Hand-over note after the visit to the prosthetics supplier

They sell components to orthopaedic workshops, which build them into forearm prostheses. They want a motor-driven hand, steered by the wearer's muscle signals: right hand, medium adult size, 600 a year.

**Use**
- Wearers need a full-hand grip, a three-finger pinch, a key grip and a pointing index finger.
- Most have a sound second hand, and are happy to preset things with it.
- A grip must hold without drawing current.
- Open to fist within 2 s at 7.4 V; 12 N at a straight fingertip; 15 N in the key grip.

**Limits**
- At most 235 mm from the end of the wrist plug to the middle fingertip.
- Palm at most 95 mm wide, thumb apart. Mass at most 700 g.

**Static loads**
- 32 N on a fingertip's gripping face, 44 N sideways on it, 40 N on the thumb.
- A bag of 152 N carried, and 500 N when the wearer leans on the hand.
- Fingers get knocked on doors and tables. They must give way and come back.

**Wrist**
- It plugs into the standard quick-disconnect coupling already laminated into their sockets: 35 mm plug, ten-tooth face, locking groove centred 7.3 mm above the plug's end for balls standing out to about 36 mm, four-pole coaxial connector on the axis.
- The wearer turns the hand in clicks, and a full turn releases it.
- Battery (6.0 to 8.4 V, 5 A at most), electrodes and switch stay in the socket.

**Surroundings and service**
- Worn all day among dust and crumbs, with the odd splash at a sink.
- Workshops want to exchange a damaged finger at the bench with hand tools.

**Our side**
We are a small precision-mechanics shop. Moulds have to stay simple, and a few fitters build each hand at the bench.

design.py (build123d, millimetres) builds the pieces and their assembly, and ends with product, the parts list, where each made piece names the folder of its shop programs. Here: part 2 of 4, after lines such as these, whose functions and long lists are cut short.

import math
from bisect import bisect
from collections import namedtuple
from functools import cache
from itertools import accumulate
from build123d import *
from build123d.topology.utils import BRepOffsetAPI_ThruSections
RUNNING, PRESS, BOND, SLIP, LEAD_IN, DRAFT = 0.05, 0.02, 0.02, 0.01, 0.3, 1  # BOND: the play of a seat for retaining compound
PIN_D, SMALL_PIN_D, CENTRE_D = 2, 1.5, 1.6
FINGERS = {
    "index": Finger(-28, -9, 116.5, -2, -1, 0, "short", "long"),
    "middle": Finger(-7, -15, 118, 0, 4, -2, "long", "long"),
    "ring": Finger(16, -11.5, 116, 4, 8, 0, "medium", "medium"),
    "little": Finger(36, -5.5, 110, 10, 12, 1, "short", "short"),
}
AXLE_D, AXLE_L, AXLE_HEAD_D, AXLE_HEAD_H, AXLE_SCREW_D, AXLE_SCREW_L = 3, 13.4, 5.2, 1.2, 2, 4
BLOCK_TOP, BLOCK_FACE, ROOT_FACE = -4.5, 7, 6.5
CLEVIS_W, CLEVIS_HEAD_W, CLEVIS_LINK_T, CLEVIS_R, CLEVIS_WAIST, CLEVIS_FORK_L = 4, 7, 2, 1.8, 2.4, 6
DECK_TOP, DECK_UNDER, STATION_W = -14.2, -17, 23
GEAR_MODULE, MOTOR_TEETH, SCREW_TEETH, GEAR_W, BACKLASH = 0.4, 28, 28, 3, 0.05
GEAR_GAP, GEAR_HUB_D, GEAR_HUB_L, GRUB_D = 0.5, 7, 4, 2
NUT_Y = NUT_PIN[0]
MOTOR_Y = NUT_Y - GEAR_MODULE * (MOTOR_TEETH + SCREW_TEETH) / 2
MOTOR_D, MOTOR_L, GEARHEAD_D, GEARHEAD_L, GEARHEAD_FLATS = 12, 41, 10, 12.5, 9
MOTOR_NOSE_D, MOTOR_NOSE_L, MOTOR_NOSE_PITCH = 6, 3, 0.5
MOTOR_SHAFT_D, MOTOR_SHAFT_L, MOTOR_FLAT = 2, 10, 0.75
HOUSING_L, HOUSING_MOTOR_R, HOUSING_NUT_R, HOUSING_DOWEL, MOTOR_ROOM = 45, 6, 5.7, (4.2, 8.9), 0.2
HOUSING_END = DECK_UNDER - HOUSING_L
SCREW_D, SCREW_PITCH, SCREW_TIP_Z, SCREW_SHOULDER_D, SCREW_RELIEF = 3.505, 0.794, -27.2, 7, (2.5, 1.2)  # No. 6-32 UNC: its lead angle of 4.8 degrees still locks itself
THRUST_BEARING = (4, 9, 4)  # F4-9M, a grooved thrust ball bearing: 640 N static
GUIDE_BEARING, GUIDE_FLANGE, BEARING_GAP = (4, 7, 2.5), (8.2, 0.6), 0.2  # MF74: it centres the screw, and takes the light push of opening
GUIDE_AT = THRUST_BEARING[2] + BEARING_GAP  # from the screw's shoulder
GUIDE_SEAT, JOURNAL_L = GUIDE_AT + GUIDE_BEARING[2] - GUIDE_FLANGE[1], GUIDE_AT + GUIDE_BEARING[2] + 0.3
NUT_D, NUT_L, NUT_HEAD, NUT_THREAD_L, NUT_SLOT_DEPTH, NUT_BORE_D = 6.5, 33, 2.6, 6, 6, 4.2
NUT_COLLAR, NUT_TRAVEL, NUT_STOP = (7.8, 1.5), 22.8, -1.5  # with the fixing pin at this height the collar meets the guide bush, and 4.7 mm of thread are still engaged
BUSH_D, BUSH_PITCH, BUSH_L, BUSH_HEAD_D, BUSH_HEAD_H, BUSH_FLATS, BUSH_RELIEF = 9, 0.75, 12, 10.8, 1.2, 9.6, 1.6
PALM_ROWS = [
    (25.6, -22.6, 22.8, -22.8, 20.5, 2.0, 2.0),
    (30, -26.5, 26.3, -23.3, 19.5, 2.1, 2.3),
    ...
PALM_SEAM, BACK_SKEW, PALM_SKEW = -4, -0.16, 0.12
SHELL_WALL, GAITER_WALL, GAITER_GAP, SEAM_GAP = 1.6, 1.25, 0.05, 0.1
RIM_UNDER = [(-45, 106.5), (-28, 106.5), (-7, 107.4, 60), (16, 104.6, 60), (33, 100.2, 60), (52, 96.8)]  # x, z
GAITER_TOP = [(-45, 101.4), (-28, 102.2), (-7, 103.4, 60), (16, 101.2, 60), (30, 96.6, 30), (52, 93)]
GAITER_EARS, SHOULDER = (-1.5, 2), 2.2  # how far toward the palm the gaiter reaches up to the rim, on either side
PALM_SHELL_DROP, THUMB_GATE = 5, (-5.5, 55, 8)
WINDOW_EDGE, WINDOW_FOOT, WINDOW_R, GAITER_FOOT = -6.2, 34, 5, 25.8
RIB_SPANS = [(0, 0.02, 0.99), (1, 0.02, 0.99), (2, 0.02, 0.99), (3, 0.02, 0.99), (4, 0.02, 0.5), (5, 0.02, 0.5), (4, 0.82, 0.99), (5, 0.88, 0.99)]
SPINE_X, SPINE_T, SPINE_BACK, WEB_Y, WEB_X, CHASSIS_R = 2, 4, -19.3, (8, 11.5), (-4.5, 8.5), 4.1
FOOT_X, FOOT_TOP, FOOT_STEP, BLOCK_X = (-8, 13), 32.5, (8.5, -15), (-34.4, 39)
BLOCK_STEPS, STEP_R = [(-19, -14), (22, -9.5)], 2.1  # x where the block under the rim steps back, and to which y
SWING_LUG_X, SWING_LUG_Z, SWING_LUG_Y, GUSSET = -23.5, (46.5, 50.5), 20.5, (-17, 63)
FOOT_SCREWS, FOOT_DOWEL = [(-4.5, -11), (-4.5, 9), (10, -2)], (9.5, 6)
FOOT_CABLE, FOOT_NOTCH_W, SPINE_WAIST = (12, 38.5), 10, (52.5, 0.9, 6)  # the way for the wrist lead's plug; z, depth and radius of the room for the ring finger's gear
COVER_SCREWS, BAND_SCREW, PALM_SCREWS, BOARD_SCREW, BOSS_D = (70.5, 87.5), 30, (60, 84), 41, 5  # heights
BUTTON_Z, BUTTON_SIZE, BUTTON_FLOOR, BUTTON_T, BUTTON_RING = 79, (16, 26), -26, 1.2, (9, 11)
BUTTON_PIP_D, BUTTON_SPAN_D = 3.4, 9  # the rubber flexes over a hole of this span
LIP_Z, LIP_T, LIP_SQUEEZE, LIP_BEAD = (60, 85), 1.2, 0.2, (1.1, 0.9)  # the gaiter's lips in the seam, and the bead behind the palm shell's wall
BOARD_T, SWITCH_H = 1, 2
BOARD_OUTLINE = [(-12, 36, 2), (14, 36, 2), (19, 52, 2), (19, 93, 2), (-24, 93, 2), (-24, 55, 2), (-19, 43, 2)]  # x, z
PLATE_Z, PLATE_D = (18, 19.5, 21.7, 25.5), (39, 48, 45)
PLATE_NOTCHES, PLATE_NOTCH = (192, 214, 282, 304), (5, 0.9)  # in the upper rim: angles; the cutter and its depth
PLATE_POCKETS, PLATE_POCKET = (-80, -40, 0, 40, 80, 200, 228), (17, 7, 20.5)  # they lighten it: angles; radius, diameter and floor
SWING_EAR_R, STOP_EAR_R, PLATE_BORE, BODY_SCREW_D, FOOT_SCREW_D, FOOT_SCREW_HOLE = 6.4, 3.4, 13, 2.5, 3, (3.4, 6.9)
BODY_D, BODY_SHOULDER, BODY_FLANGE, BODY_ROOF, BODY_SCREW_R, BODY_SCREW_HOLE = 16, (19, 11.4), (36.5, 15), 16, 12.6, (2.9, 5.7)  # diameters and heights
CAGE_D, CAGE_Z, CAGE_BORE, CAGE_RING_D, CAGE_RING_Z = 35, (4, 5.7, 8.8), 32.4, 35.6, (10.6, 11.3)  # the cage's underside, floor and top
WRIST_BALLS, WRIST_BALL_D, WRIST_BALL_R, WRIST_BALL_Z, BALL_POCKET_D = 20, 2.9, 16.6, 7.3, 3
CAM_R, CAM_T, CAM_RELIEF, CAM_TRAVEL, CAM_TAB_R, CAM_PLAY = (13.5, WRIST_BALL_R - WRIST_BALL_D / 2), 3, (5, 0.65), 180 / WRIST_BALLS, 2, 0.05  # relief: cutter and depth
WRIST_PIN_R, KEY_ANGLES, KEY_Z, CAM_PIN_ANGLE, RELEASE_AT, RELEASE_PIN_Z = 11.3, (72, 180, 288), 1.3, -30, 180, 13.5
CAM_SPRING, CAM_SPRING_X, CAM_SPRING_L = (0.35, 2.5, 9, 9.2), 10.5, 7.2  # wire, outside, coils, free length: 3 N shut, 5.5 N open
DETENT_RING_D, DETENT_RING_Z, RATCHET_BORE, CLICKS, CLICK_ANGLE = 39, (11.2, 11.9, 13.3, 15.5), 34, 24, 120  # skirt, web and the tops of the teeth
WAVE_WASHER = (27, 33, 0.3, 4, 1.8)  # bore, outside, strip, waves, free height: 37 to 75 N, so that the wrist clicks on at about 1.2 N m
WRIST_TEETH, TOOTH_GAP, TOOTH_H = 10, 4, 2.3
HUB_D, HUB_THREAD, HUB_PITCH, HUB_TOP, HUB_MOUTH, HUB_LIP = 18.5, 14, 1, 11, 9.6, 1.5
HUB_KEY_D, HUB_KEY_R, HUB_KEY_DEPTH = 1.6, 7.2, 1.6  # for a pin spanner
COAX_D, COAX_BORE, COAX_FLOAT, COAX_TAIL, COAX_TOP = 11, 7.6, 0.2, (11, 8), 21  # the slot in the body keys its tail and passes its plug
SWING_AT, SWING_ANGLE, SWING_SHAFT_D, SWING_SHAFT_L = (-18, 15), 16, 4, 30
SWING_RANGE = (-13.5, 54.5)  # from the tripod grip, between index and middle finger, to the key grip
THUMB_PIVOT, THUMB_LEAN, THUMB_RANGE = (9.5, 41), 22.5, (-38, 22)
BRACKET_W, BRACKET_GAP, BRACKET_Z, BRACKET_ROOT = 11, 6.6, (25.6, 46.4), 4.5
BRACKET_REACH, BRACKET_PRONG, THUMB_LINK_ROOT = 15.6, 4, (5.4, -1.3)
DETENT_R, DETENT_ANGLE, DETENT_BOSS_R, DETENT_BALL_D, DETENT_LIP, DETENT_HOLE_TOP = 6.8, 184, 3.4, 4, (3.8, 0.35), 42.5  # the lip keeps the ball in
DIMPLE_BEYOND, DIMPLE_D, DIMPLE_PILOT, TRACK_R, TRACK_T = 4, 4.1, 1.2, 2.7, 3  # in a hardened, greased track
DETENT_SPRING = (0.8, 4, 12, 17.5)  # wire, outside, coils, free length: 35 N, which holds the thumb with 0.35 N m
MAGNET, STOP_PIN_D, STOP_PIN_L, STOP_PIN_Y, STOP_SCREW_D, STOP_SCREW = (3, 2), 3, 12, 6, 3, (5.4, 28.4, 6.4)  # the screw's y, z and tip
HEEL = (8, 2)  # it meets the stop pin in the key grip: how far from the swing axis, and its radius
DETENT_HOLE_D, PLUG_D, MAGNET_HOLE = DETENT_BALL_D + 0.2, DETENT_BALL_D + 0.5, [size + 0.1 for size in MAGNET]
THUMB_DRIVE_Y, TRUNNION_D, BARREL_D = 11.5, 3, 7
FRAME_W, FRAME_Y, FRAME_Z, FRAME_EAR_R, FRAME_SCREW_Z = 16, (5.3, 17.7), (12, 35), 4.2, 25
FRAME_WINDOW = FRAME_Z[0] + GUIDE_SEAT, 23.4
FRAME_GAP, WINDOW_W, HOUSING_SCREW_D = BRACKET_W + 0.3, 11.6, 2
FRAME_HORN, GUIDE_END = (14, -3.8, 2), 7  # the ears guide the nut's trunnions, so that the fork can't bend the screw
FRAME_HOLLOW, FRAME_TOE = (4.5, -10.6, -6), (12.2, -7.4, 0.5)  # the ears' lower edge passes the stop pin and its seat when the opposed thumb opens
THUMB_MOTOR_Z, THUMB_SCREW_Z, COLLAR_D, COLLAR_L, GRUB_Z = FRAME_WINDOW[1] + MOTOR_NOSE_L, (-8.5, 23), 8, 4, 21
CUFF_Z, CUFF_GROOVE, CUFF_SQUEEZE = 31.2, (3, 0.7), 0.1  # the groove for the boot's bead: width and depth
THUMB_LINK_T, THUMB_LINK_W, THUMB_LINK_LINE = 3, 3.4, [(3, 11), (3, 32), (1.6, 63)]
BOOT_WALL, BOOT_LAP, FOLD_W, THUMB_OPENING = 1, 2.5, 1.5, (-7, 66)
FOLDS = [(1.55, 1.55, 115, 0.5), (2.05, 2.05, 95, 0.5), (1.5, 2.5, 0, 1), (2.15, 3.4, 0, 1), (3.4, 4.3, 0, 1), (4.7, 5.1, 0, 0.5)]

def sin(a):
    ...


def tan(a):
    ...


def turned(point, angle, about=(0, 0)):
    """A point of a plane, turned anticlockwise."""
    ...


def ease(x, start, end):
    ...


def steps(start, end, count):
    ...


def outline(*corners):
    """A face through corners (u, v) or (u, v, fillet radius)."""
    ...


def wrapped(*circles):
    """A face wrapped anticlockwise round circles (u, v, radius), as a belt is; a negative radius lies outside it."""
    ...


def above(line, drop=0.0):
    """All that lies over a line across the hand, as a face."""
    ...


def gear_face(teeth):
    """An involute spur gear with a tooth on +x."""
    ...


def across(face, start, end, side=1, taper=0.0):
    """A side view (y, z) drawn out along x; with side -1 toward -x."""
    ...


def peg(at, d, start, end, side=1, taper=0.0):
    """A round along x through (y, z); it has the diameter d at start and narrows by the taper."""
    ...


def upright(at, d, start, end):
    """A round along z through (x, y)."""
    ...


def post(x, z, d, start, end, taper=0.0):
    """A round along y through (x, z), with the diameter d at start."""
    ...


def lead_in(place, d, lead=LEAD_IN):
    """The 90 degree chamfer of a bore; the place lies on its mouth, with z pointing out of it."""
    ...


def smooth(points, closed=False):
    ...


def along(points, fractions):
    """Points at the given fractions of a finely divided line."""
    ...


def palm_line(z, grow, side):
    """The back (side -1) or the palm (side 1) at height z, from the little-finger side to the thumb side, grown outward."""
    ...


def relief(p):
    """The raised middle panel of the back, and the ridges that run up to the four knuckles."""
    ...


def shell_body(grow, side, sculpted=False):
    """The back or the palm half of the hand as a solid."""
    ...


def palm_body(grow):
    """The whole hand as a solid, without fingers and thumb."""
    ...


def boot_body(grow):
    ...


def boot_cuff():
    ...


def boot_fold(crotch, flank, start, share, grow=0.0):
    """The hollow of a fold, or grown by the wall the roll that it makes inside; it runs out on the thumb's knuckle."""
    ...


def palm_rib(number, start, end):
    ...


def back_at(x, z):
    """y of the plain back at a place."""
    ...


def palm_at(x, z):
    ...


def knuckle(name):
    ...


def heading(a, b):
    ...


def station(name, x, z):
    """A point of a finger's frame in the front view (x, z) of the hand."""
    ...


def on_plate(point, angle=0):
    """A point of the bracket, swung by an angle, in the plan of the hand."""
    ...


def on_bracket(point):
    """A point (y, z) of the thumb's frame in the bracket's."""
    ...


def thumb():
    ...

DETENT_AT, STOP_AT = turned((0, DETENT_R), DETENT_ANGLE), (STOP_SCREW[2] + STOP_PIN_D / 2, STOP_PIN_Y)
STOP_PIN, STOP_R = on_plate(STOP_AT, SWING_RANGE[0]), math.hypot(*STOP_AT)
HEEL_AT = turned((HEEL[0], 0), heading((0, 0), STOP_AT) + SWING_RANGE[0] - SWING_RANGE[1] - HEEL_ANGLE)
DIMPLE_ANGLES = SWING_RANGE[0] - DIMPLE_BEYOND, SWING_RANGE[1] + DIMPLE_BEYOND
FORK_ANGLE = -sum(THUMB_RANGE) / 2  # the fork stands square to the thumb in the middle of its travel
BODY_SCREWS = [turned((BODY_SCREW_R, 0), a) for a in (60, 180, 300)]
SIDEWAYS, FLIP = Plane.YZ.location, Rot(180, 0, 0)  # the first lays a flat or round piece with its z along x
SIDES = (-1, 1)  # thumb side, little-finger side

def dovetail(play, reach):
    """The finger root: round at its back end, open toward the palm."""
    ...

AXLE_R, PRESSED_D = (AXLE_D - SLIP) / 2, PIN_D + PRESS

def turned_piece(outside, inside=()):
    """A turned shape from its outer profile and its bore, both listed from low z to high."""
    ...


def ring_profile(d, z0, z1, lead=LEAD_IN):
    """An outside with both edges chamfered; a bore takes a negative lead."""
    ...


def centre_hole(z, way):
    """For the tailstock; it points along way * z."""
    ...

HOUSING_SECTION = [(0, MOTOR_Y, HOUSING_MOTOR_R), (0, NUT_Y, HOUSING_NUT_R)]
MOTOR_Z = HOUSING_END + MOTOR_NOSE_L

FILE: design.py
BUSH_THREAD_END, DOWEL_DEPTH, NUT_WAY_D, HOUSING_CHAMFER = DECK_TOP - BUSH_L - 1.3, 4.5, GUIDE_FLANGE[0] + 0.1, 0.3
HOUSING_FLAT, MOTOR_BED_Z = MOTOR_Y + GEARHEAD_D / 2 + MOTOR_ROOM, MOTOR_Z + GEARHEAD_L


def bearing_seats(place):
    """For a lead screw's two bearings; the place lies on the screw's shoulder."""
    seat = THRUST_BEARING[1] + BOND
    return [place * upright((0, 0), seat, 0, THRUST_BEARING[2]), place * upright((0, 0), GUIDE_BEARING[1] + BOND, 0, GUIDE_SEAT + 1), lead_in(place * FLIP, seat)]


def make_drive_housing():
    """A tube for the nut with a foot for the motor, which stands free, so that a spanner reaches its flats."""
    with BuildPart() as housing:
        extrude(Plane.XY.offset(HOUSING_END) * wrapped(*HOUSING_SECTION), HOUSING_L, dir=(0, 0, 1))
        chamfer(housing.edges().group_by(Axis.Z)[-1], HOUSING_CHAMFER)
        with Locations((0, HOUSING_FLAT, MOTOR_Z)):
            Box(20, 20, HOUSING_L, align=(Align.CENTER, Align.MAX, Align.MIN), mode=Mode.SUBTRACT)
        bed, nut = (0, MOTOR_Y + MOTOR_ROOM), (0, NUT_Y)
        add(upright(bed, MOTOR_D, MOTOR_BED_Z, DECK_UNDER), mode=Mode.SUBTRACT)
        with Locations((*bed, MOTOR_BED_Z)):
            Sphere(MOTOR_D / 2, mode=Mode.SUBTRACT)
        add([upright((0, MOTOR_Y), MOTOR_NOSE_D, HOUSING_END, MOTOR_Z), upright(nut, NUT_WAY_D, HOUSING_END + GUIDE_SEAT, DECK_UNDER), upright(nut, BUSH_D, BUSH_THREAD_END, DECK_UNDER),
             upright(HOUSING_DOWEL, PIN_D + RUNNING, DECK_UNDER - DOWEL_DEPTH, DECK_UNDER), *bearing_seats(Pos(*nut, HOUSING_END))], mode=Mode.SUBTRACT)
    return housing.part


BUSH_PROFILE = [(BUSH_D / 2 - 0.5, -BUSH_L), (BUSH_D / 2, 0.5 - BUSH_L), (BUSH_D / 2, -BUSH_RELIEF), (BUSH_D / 2 - 0.5, -BUSH_RELIEF), (BUSH_D / 2 - 0.5, 0), (BUSH_HEAD_D / 2, 0),
                (BUSH_HEAD_D / 2, BUSH_HEAD_H - 0.2), (BUSH_HEAD_D / 2 - 0.2, BUSH_HEAD_H)]
BUSH_BORE = NUT_D + RUNNING


def make_guide_bush():
    with BuildPart() as bush:
        add(turned_piece(BUSH_PROFILE, [(BUSH_BORE / 2, -BUSH_L), (BUSH_BORE / 2, BUSH_HEAD_H - LEAD_IN), (BUSH_BORE / 2 + LEAD_IN, BUSH_HEAD_H)]))
        Box(BUSH_FLATS, 20, 30, mode=Mode.INTERSECT)
    return bush.part


NUT_END, NUT_SLOT_W = NUT_HEAD - NUT_L, CLEVIS_LINK_T + 0.2
NUT_COLLAR_TOP = DECK_TOP - BUSH_L - NUT_STOP


def nut_profile(d):
    collar, top = NUT_COLLAR[0] / 2, NUT_COLLAR_TOP
    ends = ring_profile(d, NUT_END, NUT_HEAD, LEAD_IN + (d - NUT_D) / 2)
    return [*ends[:2], (d / 2, top - NUT_COLLAR[1]), (collar, top - NUT_COLLAR[1]), (collar, top), (d / 2, top), *ends[2:]]


def make_spindle_nut():
    """Its origin is on the fixing pin."""
    with BuildPart() as nut:
        add(turned_piece(nut_profile(NUT_D), [(SCREW_D / 2, NUT_END), (SCREW_D / 2, NUT_END + NUT_THREAD_L), (NUT_BORE_D / 2, NUT_END + NUT_THREAD_L), (NUT_BORE_D / 2, NUT_HEAD)]))
        with Locations((0, 0, NUT_HEAD)):
            Box(NUT_SLOT_W, 10, 2 * NUT_SLOT_DEPTH, mode=Mode.SUBTRACT)
        add(peg((0, 0), PIN_D, -5, 5), mode=Mode.SUBTRACT)
    return nut.part


SCREW_L, JOURNAL_R = SCREW_TIP_Z - HOUSING_END, (THRUST_BEARING[0] - BOND) / 2
LEAD_SCREW_PROFILE = [(SCREW_SHOULDER_D / 2, -GEAR_GAP), (SCREW_SHOULDER_D / 2, 0), (JOURNAL_R, 0), (JOURNAL_R, JOURNAL_L - LEAD_IN), (SCREW_D / 2, JOURNAL_L), (SCREW_RELIEF[0] / 2, JOURNAL_L),
                      *((d / 2, JOURNAL_L + SCREW_RELIEF[1]) for d in (SCREW_RELIEF[0], SCREW_D)), (SCREW_D / 2, SCREW_L - 0.5), (SCREW_D / 2 - 0.5, SCREW_L)]


def make_lead_screw():
    """Thread, journal and gear in one; z = 0 bears on the thrust bearing."""
    with BuildPart() as screw:
        extrude(Plane.XY.offset(-GEAR_GAP) * gear_face(SCREW_TEETH), GEAR_W, dir=(0, 0, -1))
        add(turned_piece(LEAD_SCREW_PROFILE))
        add(centre_hole(SCREW_L, -1), mode=Mode.SUBTRACT)
    return screw.part


GEAR_GRUB_Z, GEAR_BORE = -GEAR_W - GEAR_HUB_L / 2, MOTOR_SHAFT_D + 0.01


def make_motor_gear():
    with BuildPart() as gear:
        extrude(gear_face(MOTOR_TEETH), GEAR_W, dir=(0, 0, -1))
        add(upright((0, 0), GEAR_HUB_D, -GEAR_W - GEAR_HUB_L, -GEAR_W))
        add([upright((0, 0), GEAR_BORE, -10, 0), peg((0, GEAR_GRUB_Z), GRUB_D, 0, GEAR_HUB_D)], mode=Mode.SUBTRACT)
    return gear.part


# ================================================================ chassis and shells
def station_line(z, spans, radius):
    """A line across the hand that lies on each finger's level z between the given offsets."""
    points = [station(name, x, z) for name, span in zip(FINGERS, spans) for x in span]
    return [points[0], *((*p, radius) for p in points[1:-1]), points[-1]]


TOP_LINE = station_line(BLOCK_TOP, [(-17, 8.8), (-8.8, 9.4), (-9.4, 6.6), (-9.2, 16)], CHASSIS_R)
UNDER_LINE = station_line(DECK_UNDER, [(-17, 8), (-8, 9), (-10, 7.6), (-7.2, 16)], CHASSIS_R)


def under_at(x, line=UNDER_LINE):
    (x0, z0, *_), (x1, z1, *_) = next((a, b) for a, b in zip(line, line[1:]) if a[0] <= x <= b[0])
    return z0 + (z1 - z0) * (x - x0) / (x1 - x0)


def cove(x, way, r, line=RIM_UNDER):
    """The round that the cutter leaves where a wall at x meets the underside of rim or block."""
    z, end = under_at(x, line), x + way * 1.4 * r
    return outline((x, z, r), (x, z - 1.4 * r), (x - way, z - 1.4 * r), (x - way, z + 1), (end, z + 1), (end, under_at(end, line)))


def chassis_plan():
    """The knuckle block from above: the cover's own line at the back, and inside the gaiter on the palm side."""
    back = [relief(p) for p in along(palm_line(RIM_UNDER[1][1], 0, -1), steps(0, 1, 61))]
    palm = [p - Vector(0, 1.6 * ease(p.Y, 0, 10)) for p in along(palm_line(RIM_UNDER[1][1], 0, 1), steps(0, 1, 41))]
    return Face(Wire([smooth([Vector(p.X, p.Y) for p in palm + back[-2:0:-1]], True)]))


def front_prism(face, y0, y1):
    """A front view (x, z) drawn out along y."""
    return Solid.extrude(Plane.XZ.offset(-y0) * face, (0, y1 - y0, 0))


def station_plan(name):
    """Room for the nut and for the finger's wings, down to the deck."""
    left, right = -STATION_W / 2 - 6 * (name == "index"), STATION_W / 2 + 6 * (name == "little")
    return outline((left, BLOCK_FACE, 3.1), (right, BLOCK_FACE, 3.1), (right, 36), (left, 36))


SPINE_SCREW_D, SPINE_HOLE_DEPTH, SPINE_NECK, DECK_HOLE_D = 2, 9, (90.5, 1.3), BUSH_D + 0.1
SPINE_SIDES = SPINE_X - SPINE_T / 2, SPINE_X + SPINE_T / 2

def spine_front():
    (left, right), (x0, x1), r, floor, neck = SPINE_SIDES, FOOT_X, CHASSIS_R, PLATE_Z[-1], SPINE_NECK[0]
    z, depth, radius = SPINE_WAIST
    spine = outline((x0, floor), (x1, floor), (x1, FOOT_TOP), (right, FOOT_TOP, r), (right, neck), (left, neck), (left, FOOT_TOP, r), (x0, FOOT_TOP))
    return (spine - Pos(right - depth + radius, z) * Face(Wire.make_circle(radius))).face()


def block_front(side):
    """The block under the rim; on the back (side -1) it runs into the spine, whose neck clears the middle finger's drive."""
    (left, right), (x0, x1), (neck, inset), r = SPINE_SIDES, BLOCK_X, SPINE_NECK, CHASSIS_R
    middle = UNDER_LINE[3:5] if side > 0 else [(left - 4, under_at(left)), (left + inset, under_at(left) + 1, r), (left + inset, neck + 5, r), (left, neck), (right, neck),
                                               (*station("ring", right - station("ring", 0, DECK_UNDER)[0], DECK_UNDER), r)]
    return outline((x0, 125), (x0, under_at(x0)), *UNDER_LINE[1:3], *middle, *UNDER_LINE[5:7], (x1, under_at(x1)), (x1, 125))


def step_front(x, way, z0, z1):
    return outline((x, z0), (x + way * 30, z0), (x + way * 30, z1), (x, z1))


def flange_fronts():
    """The flange on the palm side with the arm for the thumb's shaft, and its two rounds under the block."""
    (x0, x1), (low, high), r, left = WEB_X, SWING_LUG_Z, CHASSIS_R, SPINE_SIDES[0]
    return [outline((left, FOOT_TOP), (FOOT_X[1], FOOT_TOP - 1), (FOOT_X[1], FOOT_TOP), (x1, FOOT_TOP, r), (x1, under_at(x1) + 1), (x0, under_at(x0) + 1), (x0, GUSSET[1], r), (GUSSET[0], high, r),
                    (SWING_LUG_X, high), (SWING_LUG_X, low), (left, low, r)), cove(x0, -1, r, UNDER_LINE), cove(x1, 1, r, UNDER_LINE)]


def lug_front():
    (x0, x1), (low, high) = (SWING_LUG_X, 2 * SWING_AT[0] - SWING_LUG_X), SWING_LUG_Z
    return outline((x0, low), (x1, low), (x1, high), (x0, high))


def make_chassis():
    (low, high), floor = SWING_LUG_Z, PLATE_Z[-1]
    with BuildPart() as chassis:
        add([front_prism(spine_front(), SPINE_BACK, WEB_Y[1]), front_prism(block_front(-1), SPINE_BACK, WEB_Y[0]), front_prism(block_front(1), WEB_Y[0], 20)])
        add(front_prism(step_front(FOOT_STEP[0], 1, 20, 40), -30, FOOT_STEP[1]), mode=Mode.SUBTRACT)
        for (x, y), way in zip(BLOCK_STEPS, (-1, 1)):
            add(front_prism(step_front(x, way, 85, 125), -30, y), mode=Mode.SUBTRACT)
            add(front_prism(cove(x, way, STEP_R), SPINE_BACK, y))
        add([front_prism(above(RIM_UNDER), -30, 20), front_prism(cove(BLOCK_X[1], 1, CHASSIS_R), BLOCK_STEPS[1][1], 20)])
        add(front_prism(above(TOP_LINE), -31, 21), mode=Mode.SUBTRACT)
        add(Solid.extrude(Plane.XY.offset(floor) * chassis_plan(), (0, 0, 100)), mode=Mode.INTERSECT)
        add([*(front_prism(face, *WEB_Y) for face in flange_fronts()), front_prism(lug_front(), WEB_Y[1], SWING_LUG_Y)])
        for name in FINGERS:
            add([knuckle(name) * cut for cut in (Solid.extrude(Plane.XY.offset(DECK_TOP) * station_plan(name), (0, 0, 20)), dovetail(0, 14))], mode=Mode.SUBTRACT)
            add([knuckle(name) * upright(at, d, DECK_UNDER - 0.6, DECK_TOP) for at, d in (((0, NUT_Y), DECK_HOLE_D), (HOUSING_DOWEL, PIN_D))], mode=Mode.SUBTRACT)
        add([post(SPINE_X, z, SPINE_SCREW_D, SPINE_BACK, SPINE_BACK + SPINE_HOLE_DEPTH) for z in (*COVER_SCREWS, BAND_SCREW, BOARD_SCREW)], mode=Mode.SUBTRACT)
        add([post(SPINE_X, z, SPINE_SCREW_D, WEB_Y[1], WEB_Y[1] - SPINE_HOLE_DEPTH) for z in PALM_SCREWS], mode=Mode.SUBTRACT)
        add([*(upright(at, FOOT_SCREW_D, floor, FOOT_TOP + 2) for at in FOOT_SCREWS), upright(FOOT_DOWEL, PIN_D + RUNNING, floor, FOOT_TOP + 1), upright((0, 0), FOOT_CABLE[0], floor, FOOT_CABLE[1]),
             upright(SWING_AT, SWING_SHAFT_D + PRESS, low, high + 1), lead_in(Pos(*SWING_AT, low) * FLIP, SWING_SHAFT_D + PRESS, 2 * LEAD_IN)], mode=Mode.SUBTRACT)
        with Locations((0, 0, floor)):
            Box(20, FOOT_NOTCH_W, FOOT_CABLE[1] - floor, align=(Align.MAX, Align.CENTER, Align.MIN), mode=Mode.SUBTRACT)
    return chassis.part


BOARD_TOP = SPINE_BACK - BOARD_T
SUNK_D = 4.5  # head of an M2 countersunk screw
BAND_SEAT, PALM_SEATS = back_at(SPINE_X, BAND_SCREW) + 0.5, [palm_at(SPINE_X, z) - 0.3 for z in PALM_SCREWS]


def countersink(z, seat, way):
    """The cone and the well over it, for a screw that points along way * y."""
    return [post(SPINE_X, z, SUNK_D, seat, seat + way * (SUNK_D - 2.2) / 2, 45), post(SPINE_X, z, SUNK_D, seat, seat - way * 3, -DRAFT)]


def edge_cut(face, side, x, z):
    """A front view drawn out from the seam to the back (side -1) or the palm; it leans along (x, z), which gives the edge its draft."""
    return Solid.extrude(Plane.XZ.offset(side - PALM_SEAM) * face, Vector(x * tan(0.7 * DRAFT), side, z * tan(0.7 * DRAFT)) * 30)


def wrist_end():
    return outline((-50, 15), (50, 15), (50, PALM_ROWS[0][0]), (-50, PALM_ROWS[0][0]))


def button_plan(grow):
    return Pos(SPINE_X, BUTTON_Z) * Face(Wire([Edge.make_ellipse(BUTTON_SIZE[0] / 2 + grow, BUTTON_SIZE[1] / 2 + grow)]))


def cover_outer():
    with BuildPart() as outer:
        add(shell_body(0, -1, True))
        add([edge_cut(above(RIM_UNDER, SEAM_GAP), -1, 0, -1), edge_cut(wrist_end(), -1, 0, 1)], mode=Mode.SUBTRACT)
        add(front_prism(button_plan(0.2), BUTTON_FLOOR, BUTTON_FLOOR - 4), mode=Mode.SUBTRACT)
        for z, seat in [*((z, BUTTON_FLOOR + 0.1) for z in COVER_SCREWS), (BAND_SCREW, BAND_SEAT)]:
            add(countersink(z, seat, 1), mode=Mode.SUBTRACT)
    return outer.part


def cover_room():
    """The hollow, less the bosses that clamp the board to the spine"""
    with BuildPart() as room:
        add(shell_body(-SHELL_WALL, -1, True))
        add(front_prism(button_plan(SHELL_WALL), BUTTON_FLOOR + 1.4, BUTTON_FLOOR - 4), mode=Mode.SUBTRACT)
        for z, foot, seat in [*((z, BOARD_TOP, BUTTON_FLOOR + 0.1) for z in COVER_SCREWS), (BAND_SCREW, SPINE_BACK, BAND_SEAT)]:
            add(post(SPINE_X, z, BOSS_D, foot, -30, -2 * DRAFT), mode=Mode.SUBTRACT)
            add(post(SPINE_X, z, 2.2, foot, seat + (SUNK_D - 2.2) / 2))
        add(post(SPINE_X, BUTTON_Z, BUTTON_SPAN_D, BUTTON_FLOOR, BUTTON_FLOOR + 2))
    return room.part


def make_dorsal_cover():
    with BuildPart() as cover:
        add(cover_outer())
        add(cover_room(), mode=Mode.SUBTRACT)
    return cover.part


def flank(end, outside, inside, longer=0.0):
    """A band in the front view along the little-finger side (end 0) or the thumb side (end -1), between two offsets from the skin."""
    heights = steps(LIP_Z[0] - longer, LIP_Z[1] + longer, 5)
    return outline(*((palm_line(z, grow, 1)[end].X, z) for grow, zs in ((outside, heights), (inside, heights[::-1])) for z in zs))


def gaiter_lips():
    """They lie in the seam, where the dorsal cover clamps them; a bead hooks behind the palm shell's wall"""
    (wide, high), wall, lips = LIP_BEAD, -SHELL_WALL - 0.15, []
    for end in (0, -1):
        lips.append(front_prism(flank(end, GAITER_WALL / 2, wall - wide), PALM_SEAM, PALM_SEAM + LIP_T) + front_prism(flank(end, wall, wall - wide), PALM_SEAM, PALM_SEAM + LIP_T + high))
    return lips


def palm_shell_outer():
    x, z, r = THUMB_GATE
    with BuildPart() as outer:
        add(shell_body(0, 1))
        for cut in (edge_cut(above(GAITER_TOP, PALM_SHELL_DROP), 1, 0, -1), edge_cut(outline((x, 14), (x, z, r), (-51, z), (-51, 14)), 1, 1, 1), edge_cut(wrist_end(), 1, 0, 1)):
            add(cut, mode=Mode.SUBTRACT)
        for z, seat in zip(PALM_SCREWS, PALM_SEATS):
            add(countersink(z, seat, -1), mode=Mode.SUBTRACT)
    return outer.part


def palm_shell_room():
    """The hollow, less the bosses, with a relief over the little finger's gear and notches in the seam for the gaiter's lips."""
    with BuildPart() as room:
        add([shell_body(-SHELL_WALL, 1), knuckle("little") * upright((0, NUT_Y), GEAR_MODULE * (SCREW_TEETH + 5), HOUSING_END - GEAR_W - 3 * GEAR_GAP, HOUSING_END + GEAR_GAP)])
        add([front_prism(flank(end, 2, -2 * SHELL_WALL, 0.5), PALM_SEAM, PALM_SEAM + LIP_T - LIP_SQUEEZE) for end in (0, -1)])
        for z, seat in zip(PALM_SCREWS, PALM_SEATS):
            add(post(SPINE_X, z, BOSS_D, WEB_Y[1], 25, -2 * DRAFT), mode=Mode.SUBTRACT)
            add(post(SPINE_X, z, 2.2, WEB_Y[1], seat - (SUNK_D - 2.2) / 2))
    return room.part


def make_palm_shell():
    """It backs the gaiter"""
    with BuildPart() as shell:
        add(palm_shell_outer())
        add(palm_shell_room(), mode=Mode.SUBTRACT)
    return shell.part


def plate_plan(d, grow=0.0):
    """The wrist plate with its ear for the thumb's shaft and stop."""
    disc, ears, r = (0, 0, d / 2 + grow), [(*STOP_PIN, STOP_EAR_R + grow), (*SWING_AT, SWING_EAR_R + grow)], 3.2

    def hollow(ear, way):
        a, b, c = disc[2] + r + 0.01, ear[2] + r + 0.01, math.hypot(*ear[:2])
        return (*turned((a, 0), heading(disc, ear) + way * math.degrees(math.acos((a * a + c * c - b * b) / (2 * a * c)))), -r)

    return wrapped(disc, hollow(ears[0], -1), *ears, hollow(ears[1], 1))


def gaiter_openings():
    """The window over the dorsal cover, the top edge with its two ears, and the mouth over the wrist plate."""
    thumb_side, little_side = GAITER_EARS
    palm_side = Solid.extrude(Plane.XY.offset(80) * outline((-50, thumb_side), (-25, thumb_side), (25, little_side), (60, little_side), (60, 30), (-50, 30)), (0, 0, 60))
    return [across(outline((WINDOW_EDGE, WINDOW_FOOT, WINDOW_R), (WINDOW_EDGE, 130), (-50, 130), (-50, WINDOW_FOOT)), -60, 60),
            front_prism(above(RIM_UNDER, 2 * SEAM_GAP), -35, 30), front_prism(above(GAITER_TOP), -35, 31) & palm_side,
            upright((0, 0), 2 * PLATE_D[1], 0, GAITER_FOOT)]


def blister(grow, top, foot=PLATE_Z[-1]):
    """Room in the gaiter's skirt for the tail of the thumb bracket."""
    return Solid.extrude(Plane.XY.offset(foot) * wrapped((*SWING_AT, BRACKET_W / 2 + grow), (*on_plate(DETENT_AT, SWING_RANGE[0]), DETENT_BOSS_R + grow)), (0, 0, top - foot))


def stop_pin_room():
    (x, y), room, top = STOP_PIN, STOP_PIN_D / 2 + 1.1, PLATE_Z[1] + STOP_PIN_L + 0.6
    return Solid.extrude(Plane.XY.offset(PLATE_Z[1]) * outline((x + room, y + room, 2), (x - room, y + room), (x - room, y - 2 * room), (x + room, y - 2 * room)), (0, 0, top - PLATE_Z[1]))


def thumb_opening():
    """Under the boot"""
    x, z = THUMB_OPENING
    return boot_body(-BOOT_WALL - BOOT_LAP) & front_prism(outline((x, 15), (x, z, 6), (-50, z), (-50, 15)), -10, 30)


def gaiter_outer(wall=GAITER_WALL):
    with BuildPart() as outer:
        add(palm_body(wall))
        add([blister(0.3 + wall, 36), *(palm_rib(*span) for span in RIB_SPANS)])
        for cut in (thumb_opening(), stop_pin_room(), *gaiter_openings()):
            add(cut, mode=Mode.SUBTRACT)
    return outer.part


def gaiter_room(gap=GAITER_GAP):
    return palm_body(gap) + blister(0.3, 38) - gaiter_lips()


def make_gaiter():
    with BuildPart() as gaiter:
        add(gaiter_outer())
        add(gaiter_room(), mode=Mode.SUBTRACT)
    return gaiter.part


def boot_outer():
    with BuildPart() as outer:
        add([boot_body(0), boot_cuff()])
        for cut in (*(boot_fold(*fold) for fold in FOLDS), palm_body(GAITER_WALL), blister(0.3 + GAITER_WALL, 36, 0), stop_pin_room(), Solid.extrude(plate_plan(PLATE_D[1], 0.4), (0, 0, GAITER_FOOT))):
            add(cut, mode=Mode.SUBTRACT)
    return outer.part


def cuff_bead():
    """It fills the cuff's mouth and is stretched into the housing's groove, clear of the link"""
    with BuildPart() as bead:
        add(upright((0, THUMB_DRIVE_Y), 32, CUFF_Z - CUFF_GROOVE[0] / 3, CUFF_Z + CUFF_GROOVE[0] / 3))
        add([thumb_waist(side, CUFF_SQUEEZE) for side in SIDES], mode=Mode.SUBTRACT)
        with Locations((0, 0.4, CUFF_Z)):
            Box(THUMB_LINK_T + 1.4, 8, 8, align=(Align.CENTER, Align.MIN, Align.CENTER), mode=Mode.SUBTRACT)
    return thumb() * bead.part


def boot_room():
    """The hollow, less the folds, the cuff's bead and the flange that lies on the gaiter"""
    with BuildPart() as room:
        add(boot_body(-BOOT_WALL))
        for cut in (palm_body(GAITER_WALL + BOOT_WALL) - boot_body(-BOOT_WALL - BOOT_LAP), *(boot_fold(*fold, BOOT_WALL) for fold in FOLDS), cuff_bead()):
            add(cut, mode=Mode.SUBTRACT)
    return room.part


def make_thumb_boot():
    """The gaiter's folds round the thumb: moulded by themselves and bonded on by a flange"""
    with BuildPart() as boot:
        add(boot_outer())
        add(boot_room(), mode=Mode.SUBTRACT)
    return boot.part


BUTTON_PIP_L = BOARD_TOP - SWITCH_H - BUTTON_FLOOR - 0.2


def make_button():
    """Its self-adhesive back lies on z = 0, and peels off to reach the two cover screws; the pip presses the switch on the board."""
    with BuildPart() as button:
        with BuildSketch():
            Ellipse(BUTTON_SIZE[0] / 2, BUTTON_SIZE[1] / 2)
        extrude(amount=BUTTON_T)
        with BuildSketch(Plane.XY.offset(BUTTON_T)):
            Ellipse(BUTTON_RING[0] / 2 + 0.5, BUTTON_RING[1] / 2 + 0.5)
            Ellipse(BUTTON_RING[0] / 2 - 0.3, BUTTON_RING[1] / 2 - 0.3, mode=Mode.SUBTRACT)
        extrude(amount=-0.3, mode=Mode.SUBTRACT)
        add(upright((0, 0), BUTTON_PIP_D, -BUTTON_PIP_L, 0))
    return button.part


def make_board():
    """Its x is the hand's and its y the hand's z; the top faces the dorsal cover"""
    with BuildPart() as board:
        extrude(outline(*BOARD_OUTLINE), BOARD_T)
        add([upright((SPINE_X, z), 2.2, 0, BOARD_T) for z in (*COVER_SCREWS, BOARD_SCREW)], mode=Mode.SUBTRACT)
    return board.part


# ================================================================ wrist
def on_circle(r, *angles):
    return [turned((r, 0), a) for a in angles]


PIN_ANGLE = 2 * math.degrees(math.asin(PRESSED_D / 2 / WRIST_PIN_R))  # between two pins that touch
RELEASE_ANGLE = CAM_PIN_ANGLE + CAM_TRAVEL - PIN_ANGLE - RELEASE_AT
WRIST_RANGE = (round(RELEASE_AT - CAM_TRAVEL + 2 * PIN_ANGLE - 360, 1), RELEASE_AT)
KEYS, CAM_PIN, (RELEASE_PIN,) = on_circle(WRIST_PIN_R, *KEY_ANGLES), on_circle(WRIST_PIN_R, CAM_PIN_ANGLE, CAM_PIN_ANGLE + CAM_TRAVEL), on_circle(WRIST_PIN_R, RELEASE_ANGLE)
TRACK_Z, DIMPLES = PLATE_Z[-1] - TRACK_T, [on_plate(DETENT_AT, a) for a in DIMPLE_ANGLES]
NOTCH_PLACES = on_circle(PLATE_D[2] / 2 + PLATE_NOTCH[0] / 2 - PLATE_NOTCH[1], *PLATE_NOTCHES)


def track_plan(grow=0.0):
    with BuildSketch() as plan:
        SlotArc(Edge.make_three_point_arc(DIMPLES[0], on_plate(DETENT_AT, sum(DIMPLE_ANGLES) / 2), DIMPLES[1]), 2 * (TRACK_R + grow))
    return plan.sketch


def make_detent_track():
    with BuildPart() as track:
        extrude(track_plan(), TRACK_T, dir=(0, 0, 1))
        with Locations(*((*at, TRACK_T) for at in DIMPLES)):
            CounterSinkHole(DIMPLE_PILOT / 2, DIMPLE_D / 2, counter_sink_angle=90)
    return track.part


def make_wrist_plate():
    (r, pocket_d, floor), top = PLATE_POCKET, PLATE_Z[-1]
    with BuildPart() as plate:
        add(upright((0, 0), PLATE_D[0], *PLATE_Z[:2]))
        for d, z0, z1 in zip(PLATE_D[1:], PLATE_Z[1:], PLATE_Z[2:]):
            extrude(Plane.XY.offset(z0) * plate_plan(d), z1 - z0, dir=(0, 0, 1))
        holes = [((0, 0), PLATE_BORE), (SWING_AT, SWING_SHAFT_D - PRESS), (FOOT_DOWEL, PIN_D), (RELEASE_PIN, PIN_D), (STOP_PIN, STOP_PIN_D - PRESS),
                 *((at, BODY_SCREW_D) for at in BODY_SCREWS), *((at, FOOT_SCREW_HOLE[0]) for at in FOOT_SCREWS)]
        add([upright(at, d, 0, 30) for at, d in holes], mode=Mode.SUBTRACT)
        add([Solid.make_cone(FOOT_SCREW_HOLE[1] / 2, 0, FOOT_SCREW_HOLE[1] / 2, Plane((*at, PLATE_Z[0]))) for at in FOOT_SCREWS], mode=Mode.SUBTRACT)
        add([*(upright(at, PLATE_NOTCH[0], PLATE_Z[2], top) for at in NOTCH_PLACES), *(upright(at, pocket_d, floor, top) for at in on_circle(r, *PLATE_POCKETS))], mode=Mode.SUBTRACT)
        extrude(Plane.XY.offset(TRACK_Z) * track_plan(2 * RUNNING), TRACK_T, dir=(0, 0, 1), mode=Mode.SUBTRACT)
    return plate.part


# The ratchet's grooves are as deep in the flange as in the ring, and their flanks meet at the flange's rim.
CLICK_DEPTH = (DETENT_RING_Z[-1] - BODY_FLANGE[1] + BODY_FLANGE[0] / 2 * sin(180 / CLICKS) / tan(CLICK_ANGLE / 2)) / 2
CLICK_R = RATCHET_BORE / 2 - 0.1, DETENT_RING_D / 2 + 2


def click_groove(inner):
    """A pointed cutter's track along x, with its tip on z = 0."""
    half = 1.1 * CLICK_DEPTH * tan(CLICK_ANGLE / 2)
    with BuildPart() as groove:
        add(across(outline((0, 0), (half, 1.1 * CLICK_DEPTH), (-half, 1.1 * CLICK_DEPTH)), inner, CLICK_R[1]))
        add(Solid.make_cone(0, half, 1.1 * CLICK_DEPTH, Plane((inner, 0, 0), x_dir=(0, 1, 0), z_dir=(0, 0, 1))))
    return groove.part


SPIGOT_TOP, BODY_THREAD_TOP, BODY_R = PLATE_Z[0] + 2, HUB_TOP + 1.5, (BODY_D - RUNNING) / 2
BODY_PROFILE = [(BODY_R - LEAD_IN, TOOTH_H), (BODY_R, TOOTH_H + LEAD_IN), (BODY_R, BODY_SHOULDER[1]), (BODY_SHOULDER[0] / 2, BODY_SHOULDER[1]), (BODY_SHOULDER[0] / 2, BODY_FLANGE[1]),
                (BODY_FLANGE[0] / 2, BODY_FLANGE[1]), (BODY_FLANGE[0] / 2, PLATE_Z[0]), (PLATE_BORE / 2 - 0.02, PLATE_Z[0]), *ring_profile(PLATE_BORE - 0.04, PLATE_Z[0], SPIGOT_TOP)[2:]]
BODY_BORE = [(HUB_THREAD / 2, TOOTH_H), (HUB_THREAD / 2, BODY_THREAD_TOP), ((HUB_THREAD - HUB_PITCH) / 2, BODY_THREAD_TOP), ((HUB_THREAD - HUB_PITCH) / 2, BODY_ROOF), (0, BODY_ROOF), (0, SPIGOT_TOP)]


def tail_plan(play=0.0):
    with BuildSketch() as plan:
        SlotOverall(*(size - play for size in COAX_TAIL))
    return plan.sketch


def make_wrist_body():
    (clear, head), flange = BODY_SCREW_HOLE, BODY_FLANGE[1]
    with BuildPart() as body:
        add(turned_piece(BODY_PROFILE, BODY_BORE))
        extrude(Plane.XY.offset(BODY_ROOF) * tail_plan(), 5, mode=Mode.SUBTRACT)
        for at in BODY_SCREWS:
            add([upright(at, clear, flange, PLATE_Z[0]), Solid.make_cone(head / 2, 0, head / 2, Plane((*at, flange)))], mode=Mode.SUBTRACT)
        add(upright(RELEASE_PIN, PIN_D + RUNNING, flange, PLATE_Z[0]), mode=Mode.SUBTRACT)
        groove = Pos(0, 0, flange + CLICK_DEPTH) * FLIP * click_groove(CLICK_R[0])
        with PolarLocations(0, CLICKS, start_angle=180 / CLICKS):
            add(groove, mode=Mode.SUBTRACT)
    return body.part


CAGE_PROFILE = [(CAGE_D / 2 - 0.5, 0), (CAGE_D / 2, 0.5), (CAGE_D / 2, CAGE_Z[2])]
CAGE_INSIDE = [(CAGE_BORE / 2, 0), (CAGE_BORE / 2, CAGE_Z[0]), (BODY_D / 2 + 0.1, CAGE_Z[0]), (BODY_D / 2 + 0.1, CAGE_Z[2])]
BALL_PLACES, BALL_SLOT_R = on_circle(WRIST_BALL_R, *steps(0, 360, WRIST_BALLS + 1)[:-1]), CAM_R[1] - 0.1
CAM_Z, CAM_SPRING_Z = CAGE_Z[1] + CAM_PLAY, CAGE_Z[1] + CAM_T / 2


def cam_tab():
    """It reaches in from the ring, carries the pin, and has a flat for the spring."""
    seat, r = -CAM_SPRING_L / 2, 0.6
    return wrapped((*CAM_PIN[0], CAM_TAB_R), (*on_circle(CAM_R[0] + 0.3, CAM_PIN_ANGLE - 4)[0], r), (CAM_R[0] - 0.3, seat - r, r), (CAM_SPRING_X - 1, seat - r, r))


def cam_room():
    """The cage's groove for the cam, with room for the tab's travel and for the spring."""
    with BuildSketch() as room:
        Circle(CAM_R[1] + 2 * CAM_PLAY)
        Circle(CAM_R[0] - 3 * CAM_PLAY, mode=Mode.SUBTRACT)
        add(wrapped((*on_circle(WRIST_PIN_R, CAM_PIN_ANGLE)[0], CAM_TAB_R + 0.4), (*on_circle(CAM_R[0], CAM_PIN_ANGLE - 9)[0], 1.2), (CAM_R[0], -1.8, 1.2), (CAM_SPRING_X - 0.1, -1.8, 1.2)))
        with Locations((CAM_SPRING_X, 0)):
            Rectangle(CAM_SPRING[1] + 0.2, CAM_SPRING_L - 1.6)
        with Locations((CAM_SPRING_X, CAM_SPRING_L / 2 - 0.8)):  # the cutter runs out sideways, and leaves the seat flat
            SlotCenterToCenter(CAM_SPRING[1] - 0.3, 1.6)
    return room.sketch


def make_ball_cage():
    with BuildPart() as cage:
        add(turned_piece(CAGE_PROFILE, CAGE_INSIDE))
        extrude(Plane.XY.offset(CAGE_Z[1]) * cam_room(), CAM_T + 1, dir=(0, 0, 1), mode=Mode.SUBTRACT)
        r = BALL_POCKET_D / 2  # round-bottomed slots, which the cage ring shuts; their mouths are narrower than the balls
        end = turned_piece([(0, WRIST_BALL_Z - r), (r, WRIST_BALL_Z - r, r), (r, CAGE_Z[2])], [(0, CAGE_Z[2])])
        slot = across(wrapped((0, WRIST_BALL_Z, r), (0, CAGE_Z[2] + r, r)), BALL_SLOT_R, WRIST_BALL_R) + Pos(WRIST_BALL_R, 0) * Rot(0, 0, 90) * end
        with PolarLocations(0, WRIST_BALLS):
            add(slot, mode=Mode.SUBTRACT)
        add([upright(at, PIN_D, 0, CAGE_Z[2]) for at in KEYS], mode=Mode.SUBTRACT)
    return cage.part


def lock_cam_plan():
    (inner, outer), (cutter, depth) = CAM_R, CAM_RELIEF
    with BuildSketch() as plan:
        Circle(outer)
        Circle(inner, mode=Mode.SUBTRACT)
        add(cam_tab())
        fillet([v for v in plan.vertices() if v.Y < -1 and math.isclose(math.hypot(v.X, v.Y), inner, abs_tol=1e-3)], 1.05)
        with PolarLocations(outer - depth + cutter / 2, WRIST_BALLS, start_angle=-CAM_TRAVEL):
            Circle(cutter / 2, mode=Mode.SUBTRACT)
    return plan.sketch


def make_lock_cam():
    """Its lands hold the balls out, 36.1 across; in its reliefs they sink to 34.8"""
    with BuildPart() as cam:
        extrude(lock_cam_plan(), CAM_T)
        add(upright(CAM_PIN[0], PIN_D, 0, CAM_T), mode=Mode.SUBTRACT)
    return cam.part


def cam_pin_slot(width):
    return wrapped(*((*at, width / 2) for at in CAM_PIN))


CAGE_RING_STEP, CAM_SLOT_W = WAVE_WASHER[0] / 2 - 0.2, (PIN_D + RUNNING, PIN_D + 0.3)
CAGE_RING_PROFILE = [*ring_profile(CAGE_RING_D, CAGE_Z[2], CAGE_RING_Z[0], 0.2), (CAGE_RING_STEP, CAGE_RING_Z[0]), (CAGE_RING_STEP, CAGE_RING_Z[1])]
CAGE_RING_INSIDE = [(BODY_D / 2, CAGE_Z[2]), *ring_profile(BODY_D, CAGE_Z[2], CAGE_RING_Z[1], -LEAD_IN)[2:]]

def make_cage_ring():
    """The wrist's upper bearing; the ends of its slot stop the cam."""
    with BuildPart() as ring:
        add(turned_piece(CAGE_RING_PROFILE, CAGE_RING_INSIDE))
        add([upright(at, PIN_D, 0, 20) for at in KEYS], mode=Mode.SUBTRACT)
        extrude(cam_pin_slot(CAM_SLOT_W[0]), 20, dir=(0, 0, 1), mode=Mode.SUBTRACT)
    return ring.part


DETENT_RING_PROFILE = [(DETENT_RING_D / 2 - 0.8, DETENT_RING_Z[0]), (DETENT_RING_D / 2, DETENT_RING_Z[0] + 0.8), (DETENT_RING_D / 2, DETENT_RING_Z[3])]
DETENT_RING_INSIDE = [(d / 2, DETENT_RING_Z[k + up]) for k, d in enumerate((RATCHET_BORE, BODY_SHOULDER[0] + 0.2, RATCHET_BORE)) for up in (0, 1)]
KEY_HOLE_D = PIN_D + 0.1


def make_detent_ring():
    """It slides on the three key pins, and the wave washer presses its teeth into the body's flange."""
    with BuildPart() as ring:
        add(turned_piece(DETENT_RING_PROFILE, DETENT_RING_INSIDE))
        add([upright(at, KEY_HOLE_D, 0, 20) for at in KEYS], mode=Mode.SUBTRACT)
        extrude(cam_pin_slot(CAM_SLOT_W[1]), 20, dir=(0, 0, 1), mode=Mode.SUBTRACT)
        groove = Pos(0, 0, DETENT_RING_Z[3] - CLICK_DEPTH) * click_groove(CLICK_R[0] - 1)
        with PolarLocations(0, CLICKS):
            add(groove, mode=Mode.SUBTRACT)
    return ring.part


TOOTHED_PROFILE = [(CAGE_BORE / 2 - 0.1, 0.2), (CAGE_BORE / 2 - 0.1, CAGE_Z[0])]
TOOTHED_INSIDE = [(HUB_D / 2 + 0.1, 0.2), (HUB_D / 2 + 0.1, TOOTH_H + RUNNING), (BODY_D / 2, TOOTH_H + RUNNING), (BODY_D / 2, CAGE_Z[0])]


def make_toothed_ring():
    """The wrist's lower bearing; the hub's head runs under it."""
    with BuildPart() as ring:
        add(turned_piece(TOOTHED_PROFILE, TOOTHED_INSIDE))
        with PolarLocations(CAGE_BORE / 3, WRIST_TEETH, start_angle=180 / WRIST_TEETH):
            Box(CAGE_BORE / 2, TOOTH_GAP, 2 * TOOTH_H, mode=Mode.SUBTRACT)
        add([upright(at, PIN_D, KEY_Z - 0.5, CAGE_Z[0]) for at in KEYS], mode=Mode.SUBTRACT)
    return ring.part


HUB_PROFILE = [(HUB_D / 2 - 0.5, 0), (HUB_D / 2, 0.5), (HUB_D / 2, TOOTH_H), (HUB_THREAD / 2 - 0.7, TOOTH_H), (HUB_THREAD / 2 - 0.7, TOOTH_H + 2), (HUB_THREAD / 2, TOOTH_H + 2),
               (HUB_THREAD / 2, HUB_TOP - 0.7), (HUB_THREAD / 2 - 0.7, HUB_TOP)]
HUB_INSIDE = [(HUB_MOUTH / 2, 0), (HUB_MOUTH / 2, HUB_LIP), (COAX_D / 2 + 0.05, HUB_LIP), (COAX_D / 2 + 0.05, HUB_TOP)]


def make_wrist_hub():
    """It is tightened onto the end of the body's shank alone, and leaves the rings and the socket their play."""
    with BuildPart() as hub:
        add(turned_piece(HUB_PROFILE, HUB_INSIDE))
        add([upright((way * HUB_KEY_R, 0), HUB_KEY_D, 0, HUB_KEY_DEPTH) for way in (1, -1)], mode=Mode.SUBTRACT)
    return hub.part


# ================================================================ thumb
def on_fork(out, up):
    """A point along and across the bracket's fork."""
    return on_bracket(turned((out, up), -FORK_ANGLE))


def bracket_side_view():
    (z0, z1), slot = BRACKET_Z, TRUNNION_D / 2 + RUNNING
    return outline((-12, z0), (10, z0, 3), (*on_fork(BRACKET_REACH, -BRACKET_PRONG), 1), on_fork(BRACKET_REACH, -slot), (*on_fork(THUMB_DRIVE_Y - 2, -slot), slot - 0.01),
                        (*on_fork(THUMB_DRIVE_Y - 2, slot), slot - 0.01), on_fork(BRACKET_REACH, slot), (*on_fork(BRACKET_REACH, BRACKET_PRONG), 2), (THUMB_PIVOT[0] + 2, z1, 4), (-12, z1))


def make_thumb_bracket():
    """It swings on the shaft and carries the thumb's pivot, the link's pin and the fork for the nut"""
    (z0, z1), half = BRACKET_Z, BRACKET_W / 2
    with BuildPart() as bracket:
        with BuildSketch(Plane.XY.offset(z0)) as plan:
            Rectangle(BRACKET_W, 30, align=(Align.CENTER, Align.MIN))
            add(wrapped((0, 0, half), (*DETENT_AT, DETENT_BOSS_R), (*HEEL_AT, HEEL[1])))
            fillet([v for v in plan.vertices() if math.isclose(v.X, half) and 0.1 < v.Y < 3], 8)
            add(outline((-BRACKET_GAP / 2, BRACKET_ROOT, 3.05), (BRACKET_GAP / 2, BRACKET_ROOT, 3.05), (BRACKET_GAP / 2, 31), (-BRACKET_GAP / 2, 31)), mode=Mode.SUBTRACT)
        extrude(amount=z1 - z0)
        add(across(bracket_side_view(), -10, 10), mode=Mode.INTERSECT)
        add([upright((0, 0), SWING_SHAFT_D + RUNNING, z0, z1), lead_in(Pos(0, 0, z0) * FLIP, SWING_SHAFT_D + RUNNING), upright(DETENT_AT, DETENT_LIP[0], z0, z1),
             upright(DETENT_AT, DETENT_HOLE_D, z0 + DETENT_LIP[1], z1), upright(DETENT_AT, PLUG_D, DETENT_HOLE_TOP, z1)], mode=Mode.SUBTRACT)
        add([peg(THUMB_PIVOT, AXLE_D + RUNNING, -10, 10), peg(on_bracket(THUMB_LINK_ROOT), PIN_D, -10, 10), peg(STOP_SCREW[:2], STOP_SCREW_D, 0, 10), peg(STOP_SCREW[:2], STOP_SCREW_D + 0.2, 0, 10, -1)], mode=Mode.SUBTRACT)
    return bracket.part


PLUG_L = BRACKET_Z[1] - DETENT_HOLE_TOP
PLUG_PROFILE = ring_profile(PLUG_D + 2 * PRESS, 0, PLUG_L, 0.2)


def make_detent_plug():
    """It shuts ball and spring into the bracket, and carries the magnet"""
    with BuildPart() as plug:
        add(turned_piece(PLUG_PROFILE))
        add(upright((0, 0), MAGNET_HOLE[0], PLUG_L - MAGNET_HOLE[1], PLUG_L), mode=Mode.SUBTRACT)
    return plug.part


def make_detent_spring():
    wire, outside, _, _ = DETENT_SPRING
    return make_tube(outside - 2 * wire, outside, DETENT_SPRING_L)


def make_cam_spring():
    wire, outside, _, _ = CAM_SPRING
    return make_tube(outside - 2 * wire, outside, CAM_SPRING_L)


DETENT_BALL_Z = PLATE_Z[-1] + DETENT_BALL_D / 2
DETENT_SPRING_Z = DETENT_BALL_Z + math.sqrt((DETENT_BALL_D / 2) ** 2 - (DETENT_SPRING[1] / 2 - DETENT_SPRING[0]) ** 2)
DETENT_SPRING_L = DETENT_HOLE_TOP - DETENT_SPRING_Z


def frame_side_view():
    (y0, y1), (z0, z1) = FRAME_Y, FRAME_Z
    body = wrapped((0, 0, FRAME_EAR_R), FRAME_HOLLOW, FRAME_TOE, FRAME_HORN, (y1 - 4, z0 - 6, 4), (y1, z1, 0), (y0, z1, 0), (y0 - 3.1, z0 + 4, -3.1))
    return body - wrapped(*((THUMB_DRIVE_Y, z, TRUNNION_D / 2 + RUNNING) for z in (-20, GUIDE_END)))


def make_thumb_frame():
    """It straddles the bracket and carries thrust bearing, motor and housing"""
    (y0, _), (z0, z1), drive = FRAME_Y, FRAME_Z, (0, THUMB_DRIVE_Y)
    with BuildPart() as frame:
        add(across(frame_side_view(), -FRAME_W / 2, FRAME_W / 2))
        with Locations((0, 0, z0)):
            Box(FRAME_GAP, 60, 30, align=(Align.CENTER, Align.CENTER, Align.MAX), mode=Mode.SUBTRACT)
        with Locations((0, y0, z0)):  # the link passes on the inner side
            Box(FRAME_GAP, 10, 20, align=(Align.CENTER, Align.MAX, Align.CENTER), mode=Mode.SUBTRACT)
        add(front_prism(outline(*((x * WINDOW_W / 2, z, 1.6) for x, z in ((-1, FRAME_WINDOW[0]), (1, FRAME_WINDOW[0]), (1, FRAME_WINDOW[1]), (-1, FRAME_WINDOW[1])))), 0, 30), mode=Mode.SUBTRACT)
        add([*bearing_seats(Pos(*drive, z0)), upright(drive, MOTOR_NOSE_D, FRAME_WINDOW[1], z1), upright(drive, GEARHEAD_D + MOTOR_ROOM, THUMB_MOTOR_Z, z1)], mode=Mode.SUBTRACT)
        add([peg((0, 0), AXLE_D - PRESS, -10, 10), peg((THUMB_DRIVE_Y, FRAME_SCREW_Z), HOUSING_SCREW_D, -10, 10)], mode=Mode.SUBTRACT)
    return frame.part


THUMB_THREAD_END = FRAME_Z[0] - 1 - SCREW_RELIEF[1]
THUMB_SCREW_PROFILE = [(SCREW_D / 2 - 0.5, THUMB_SCREW_Z[0]), (SCREW_D / 2, THUMB_SCREW_Z[0] + 0.5), (SCREW_D / 2, THUMB_THREAD_END), (SCREW_RELIEF[0] / 2, THUMB_THREAD_END), (SCREW_RELIEF[0] / 2, FRAME_Z[0] - 1),
                       (SCREW_SHOULDER_D / 2, FRAME_Z[0] - 1), (SCREW_SHOULDER_D / 2, FRAME_Z[0]), (JOURNAL_R, FRAME_Z[0]), (JOURNAL_R, THUMB_SCREW_Z[1] - LEAD_IN), (JOURNAL_R - LEAD_IN, THUMB_SCREW_Z[1])]
THUMB_SCREW_FLOOR, GRUB_CLEAR_D = THUMB_MOTOR_Z - MOTOR_SHAFT_L - 1, GRUB_D + 0.3


def make_thumb_screw():
    with BuildPart() as screw:
        add(turned_piece(THUMB_SCREW_PROFILE))
        add([upright((0, 0), MOTOR_SHAFT_D + RUNNING, THUMB_SCREW_FLOOR, THUMB_SCREW_Z[1]), post(0, GRUB_Z, GRUB_CLEAR_D, 0, 5), centre_hole(THUMB_SCREW_Z[0], 1)], mode=Mode.SUBTRACT)
    return screw.part


COLLAR_FOOT, COLLAR_BORE, COLLAR_SPIGOT_D = FRAME_Z[0] + GUIDE_AT + GUIDE_BEARING[2] - GRUB_Z, GUIDE_BEARING[0], 5.5
COLLAR_PROFILE = [(COLLAR_SPIGOT_D / 2, COLLAR_FOOT), (COLLAR_SPIGOT_D / 2, -COLLAR_L / 2), *ring_profile(COLLAR_D, -COLLAR_L / 2, COLLAR_L / 2)]


def make_drive_collar():
    """It is bonded onto the journal, and its spigot runs on the thrust bush; its set screw goes through the lead screw onto the flat of the motor's shaft."""
    with BuildPart() as collar:
        add(turned_piece(COLLAR_PROFILE, [(COLLAR_BORE / 2, COLLAR_FOOT), (COLLAR_BORE / 2, COLLAR_L / 2)]))
        add(post(0, 0, GRUB_D, 0, 5), mode=Mode.SUBTRACT)
    return collar.part


THRUST_BUSH_Z = GUIDE_AT - GUIDE_SEAT, GRUB_Z + COLLAR_FOOT - RUNNING - FRAME_WINDOW[0]
THRUST_BUSH_BORE = COLLAR_BORE + RUNNING
THRUST_BUSH_PROFILE = [*ring_profile(GUIDE_BEARING[1], THRUST_BUSH_Z[0], 0)[:2], (GUIDE_BEARING[1] / 2, 0), *((GUIDE_FLANGE[0] / 2, z) for z in (0, THRUST_BUSH_Z[1]))]


def make_thrust_bush():
    """It centres the thumb's screw, and its flange, which lies on z = 0, takes the pull of opening and of a push on the thumb's back"""
    (z0, z1), r = THRUST_BUSH_Z, THRUST_BUSH_BORE / 2
    with BuildPart() as bush:
        add(turned_piece(THRUST_BUSH_PROFILE, [(r + LEAD_IN, z0), (r, z0 + LEAD_IN), (r, z1)]))
    return bush.part
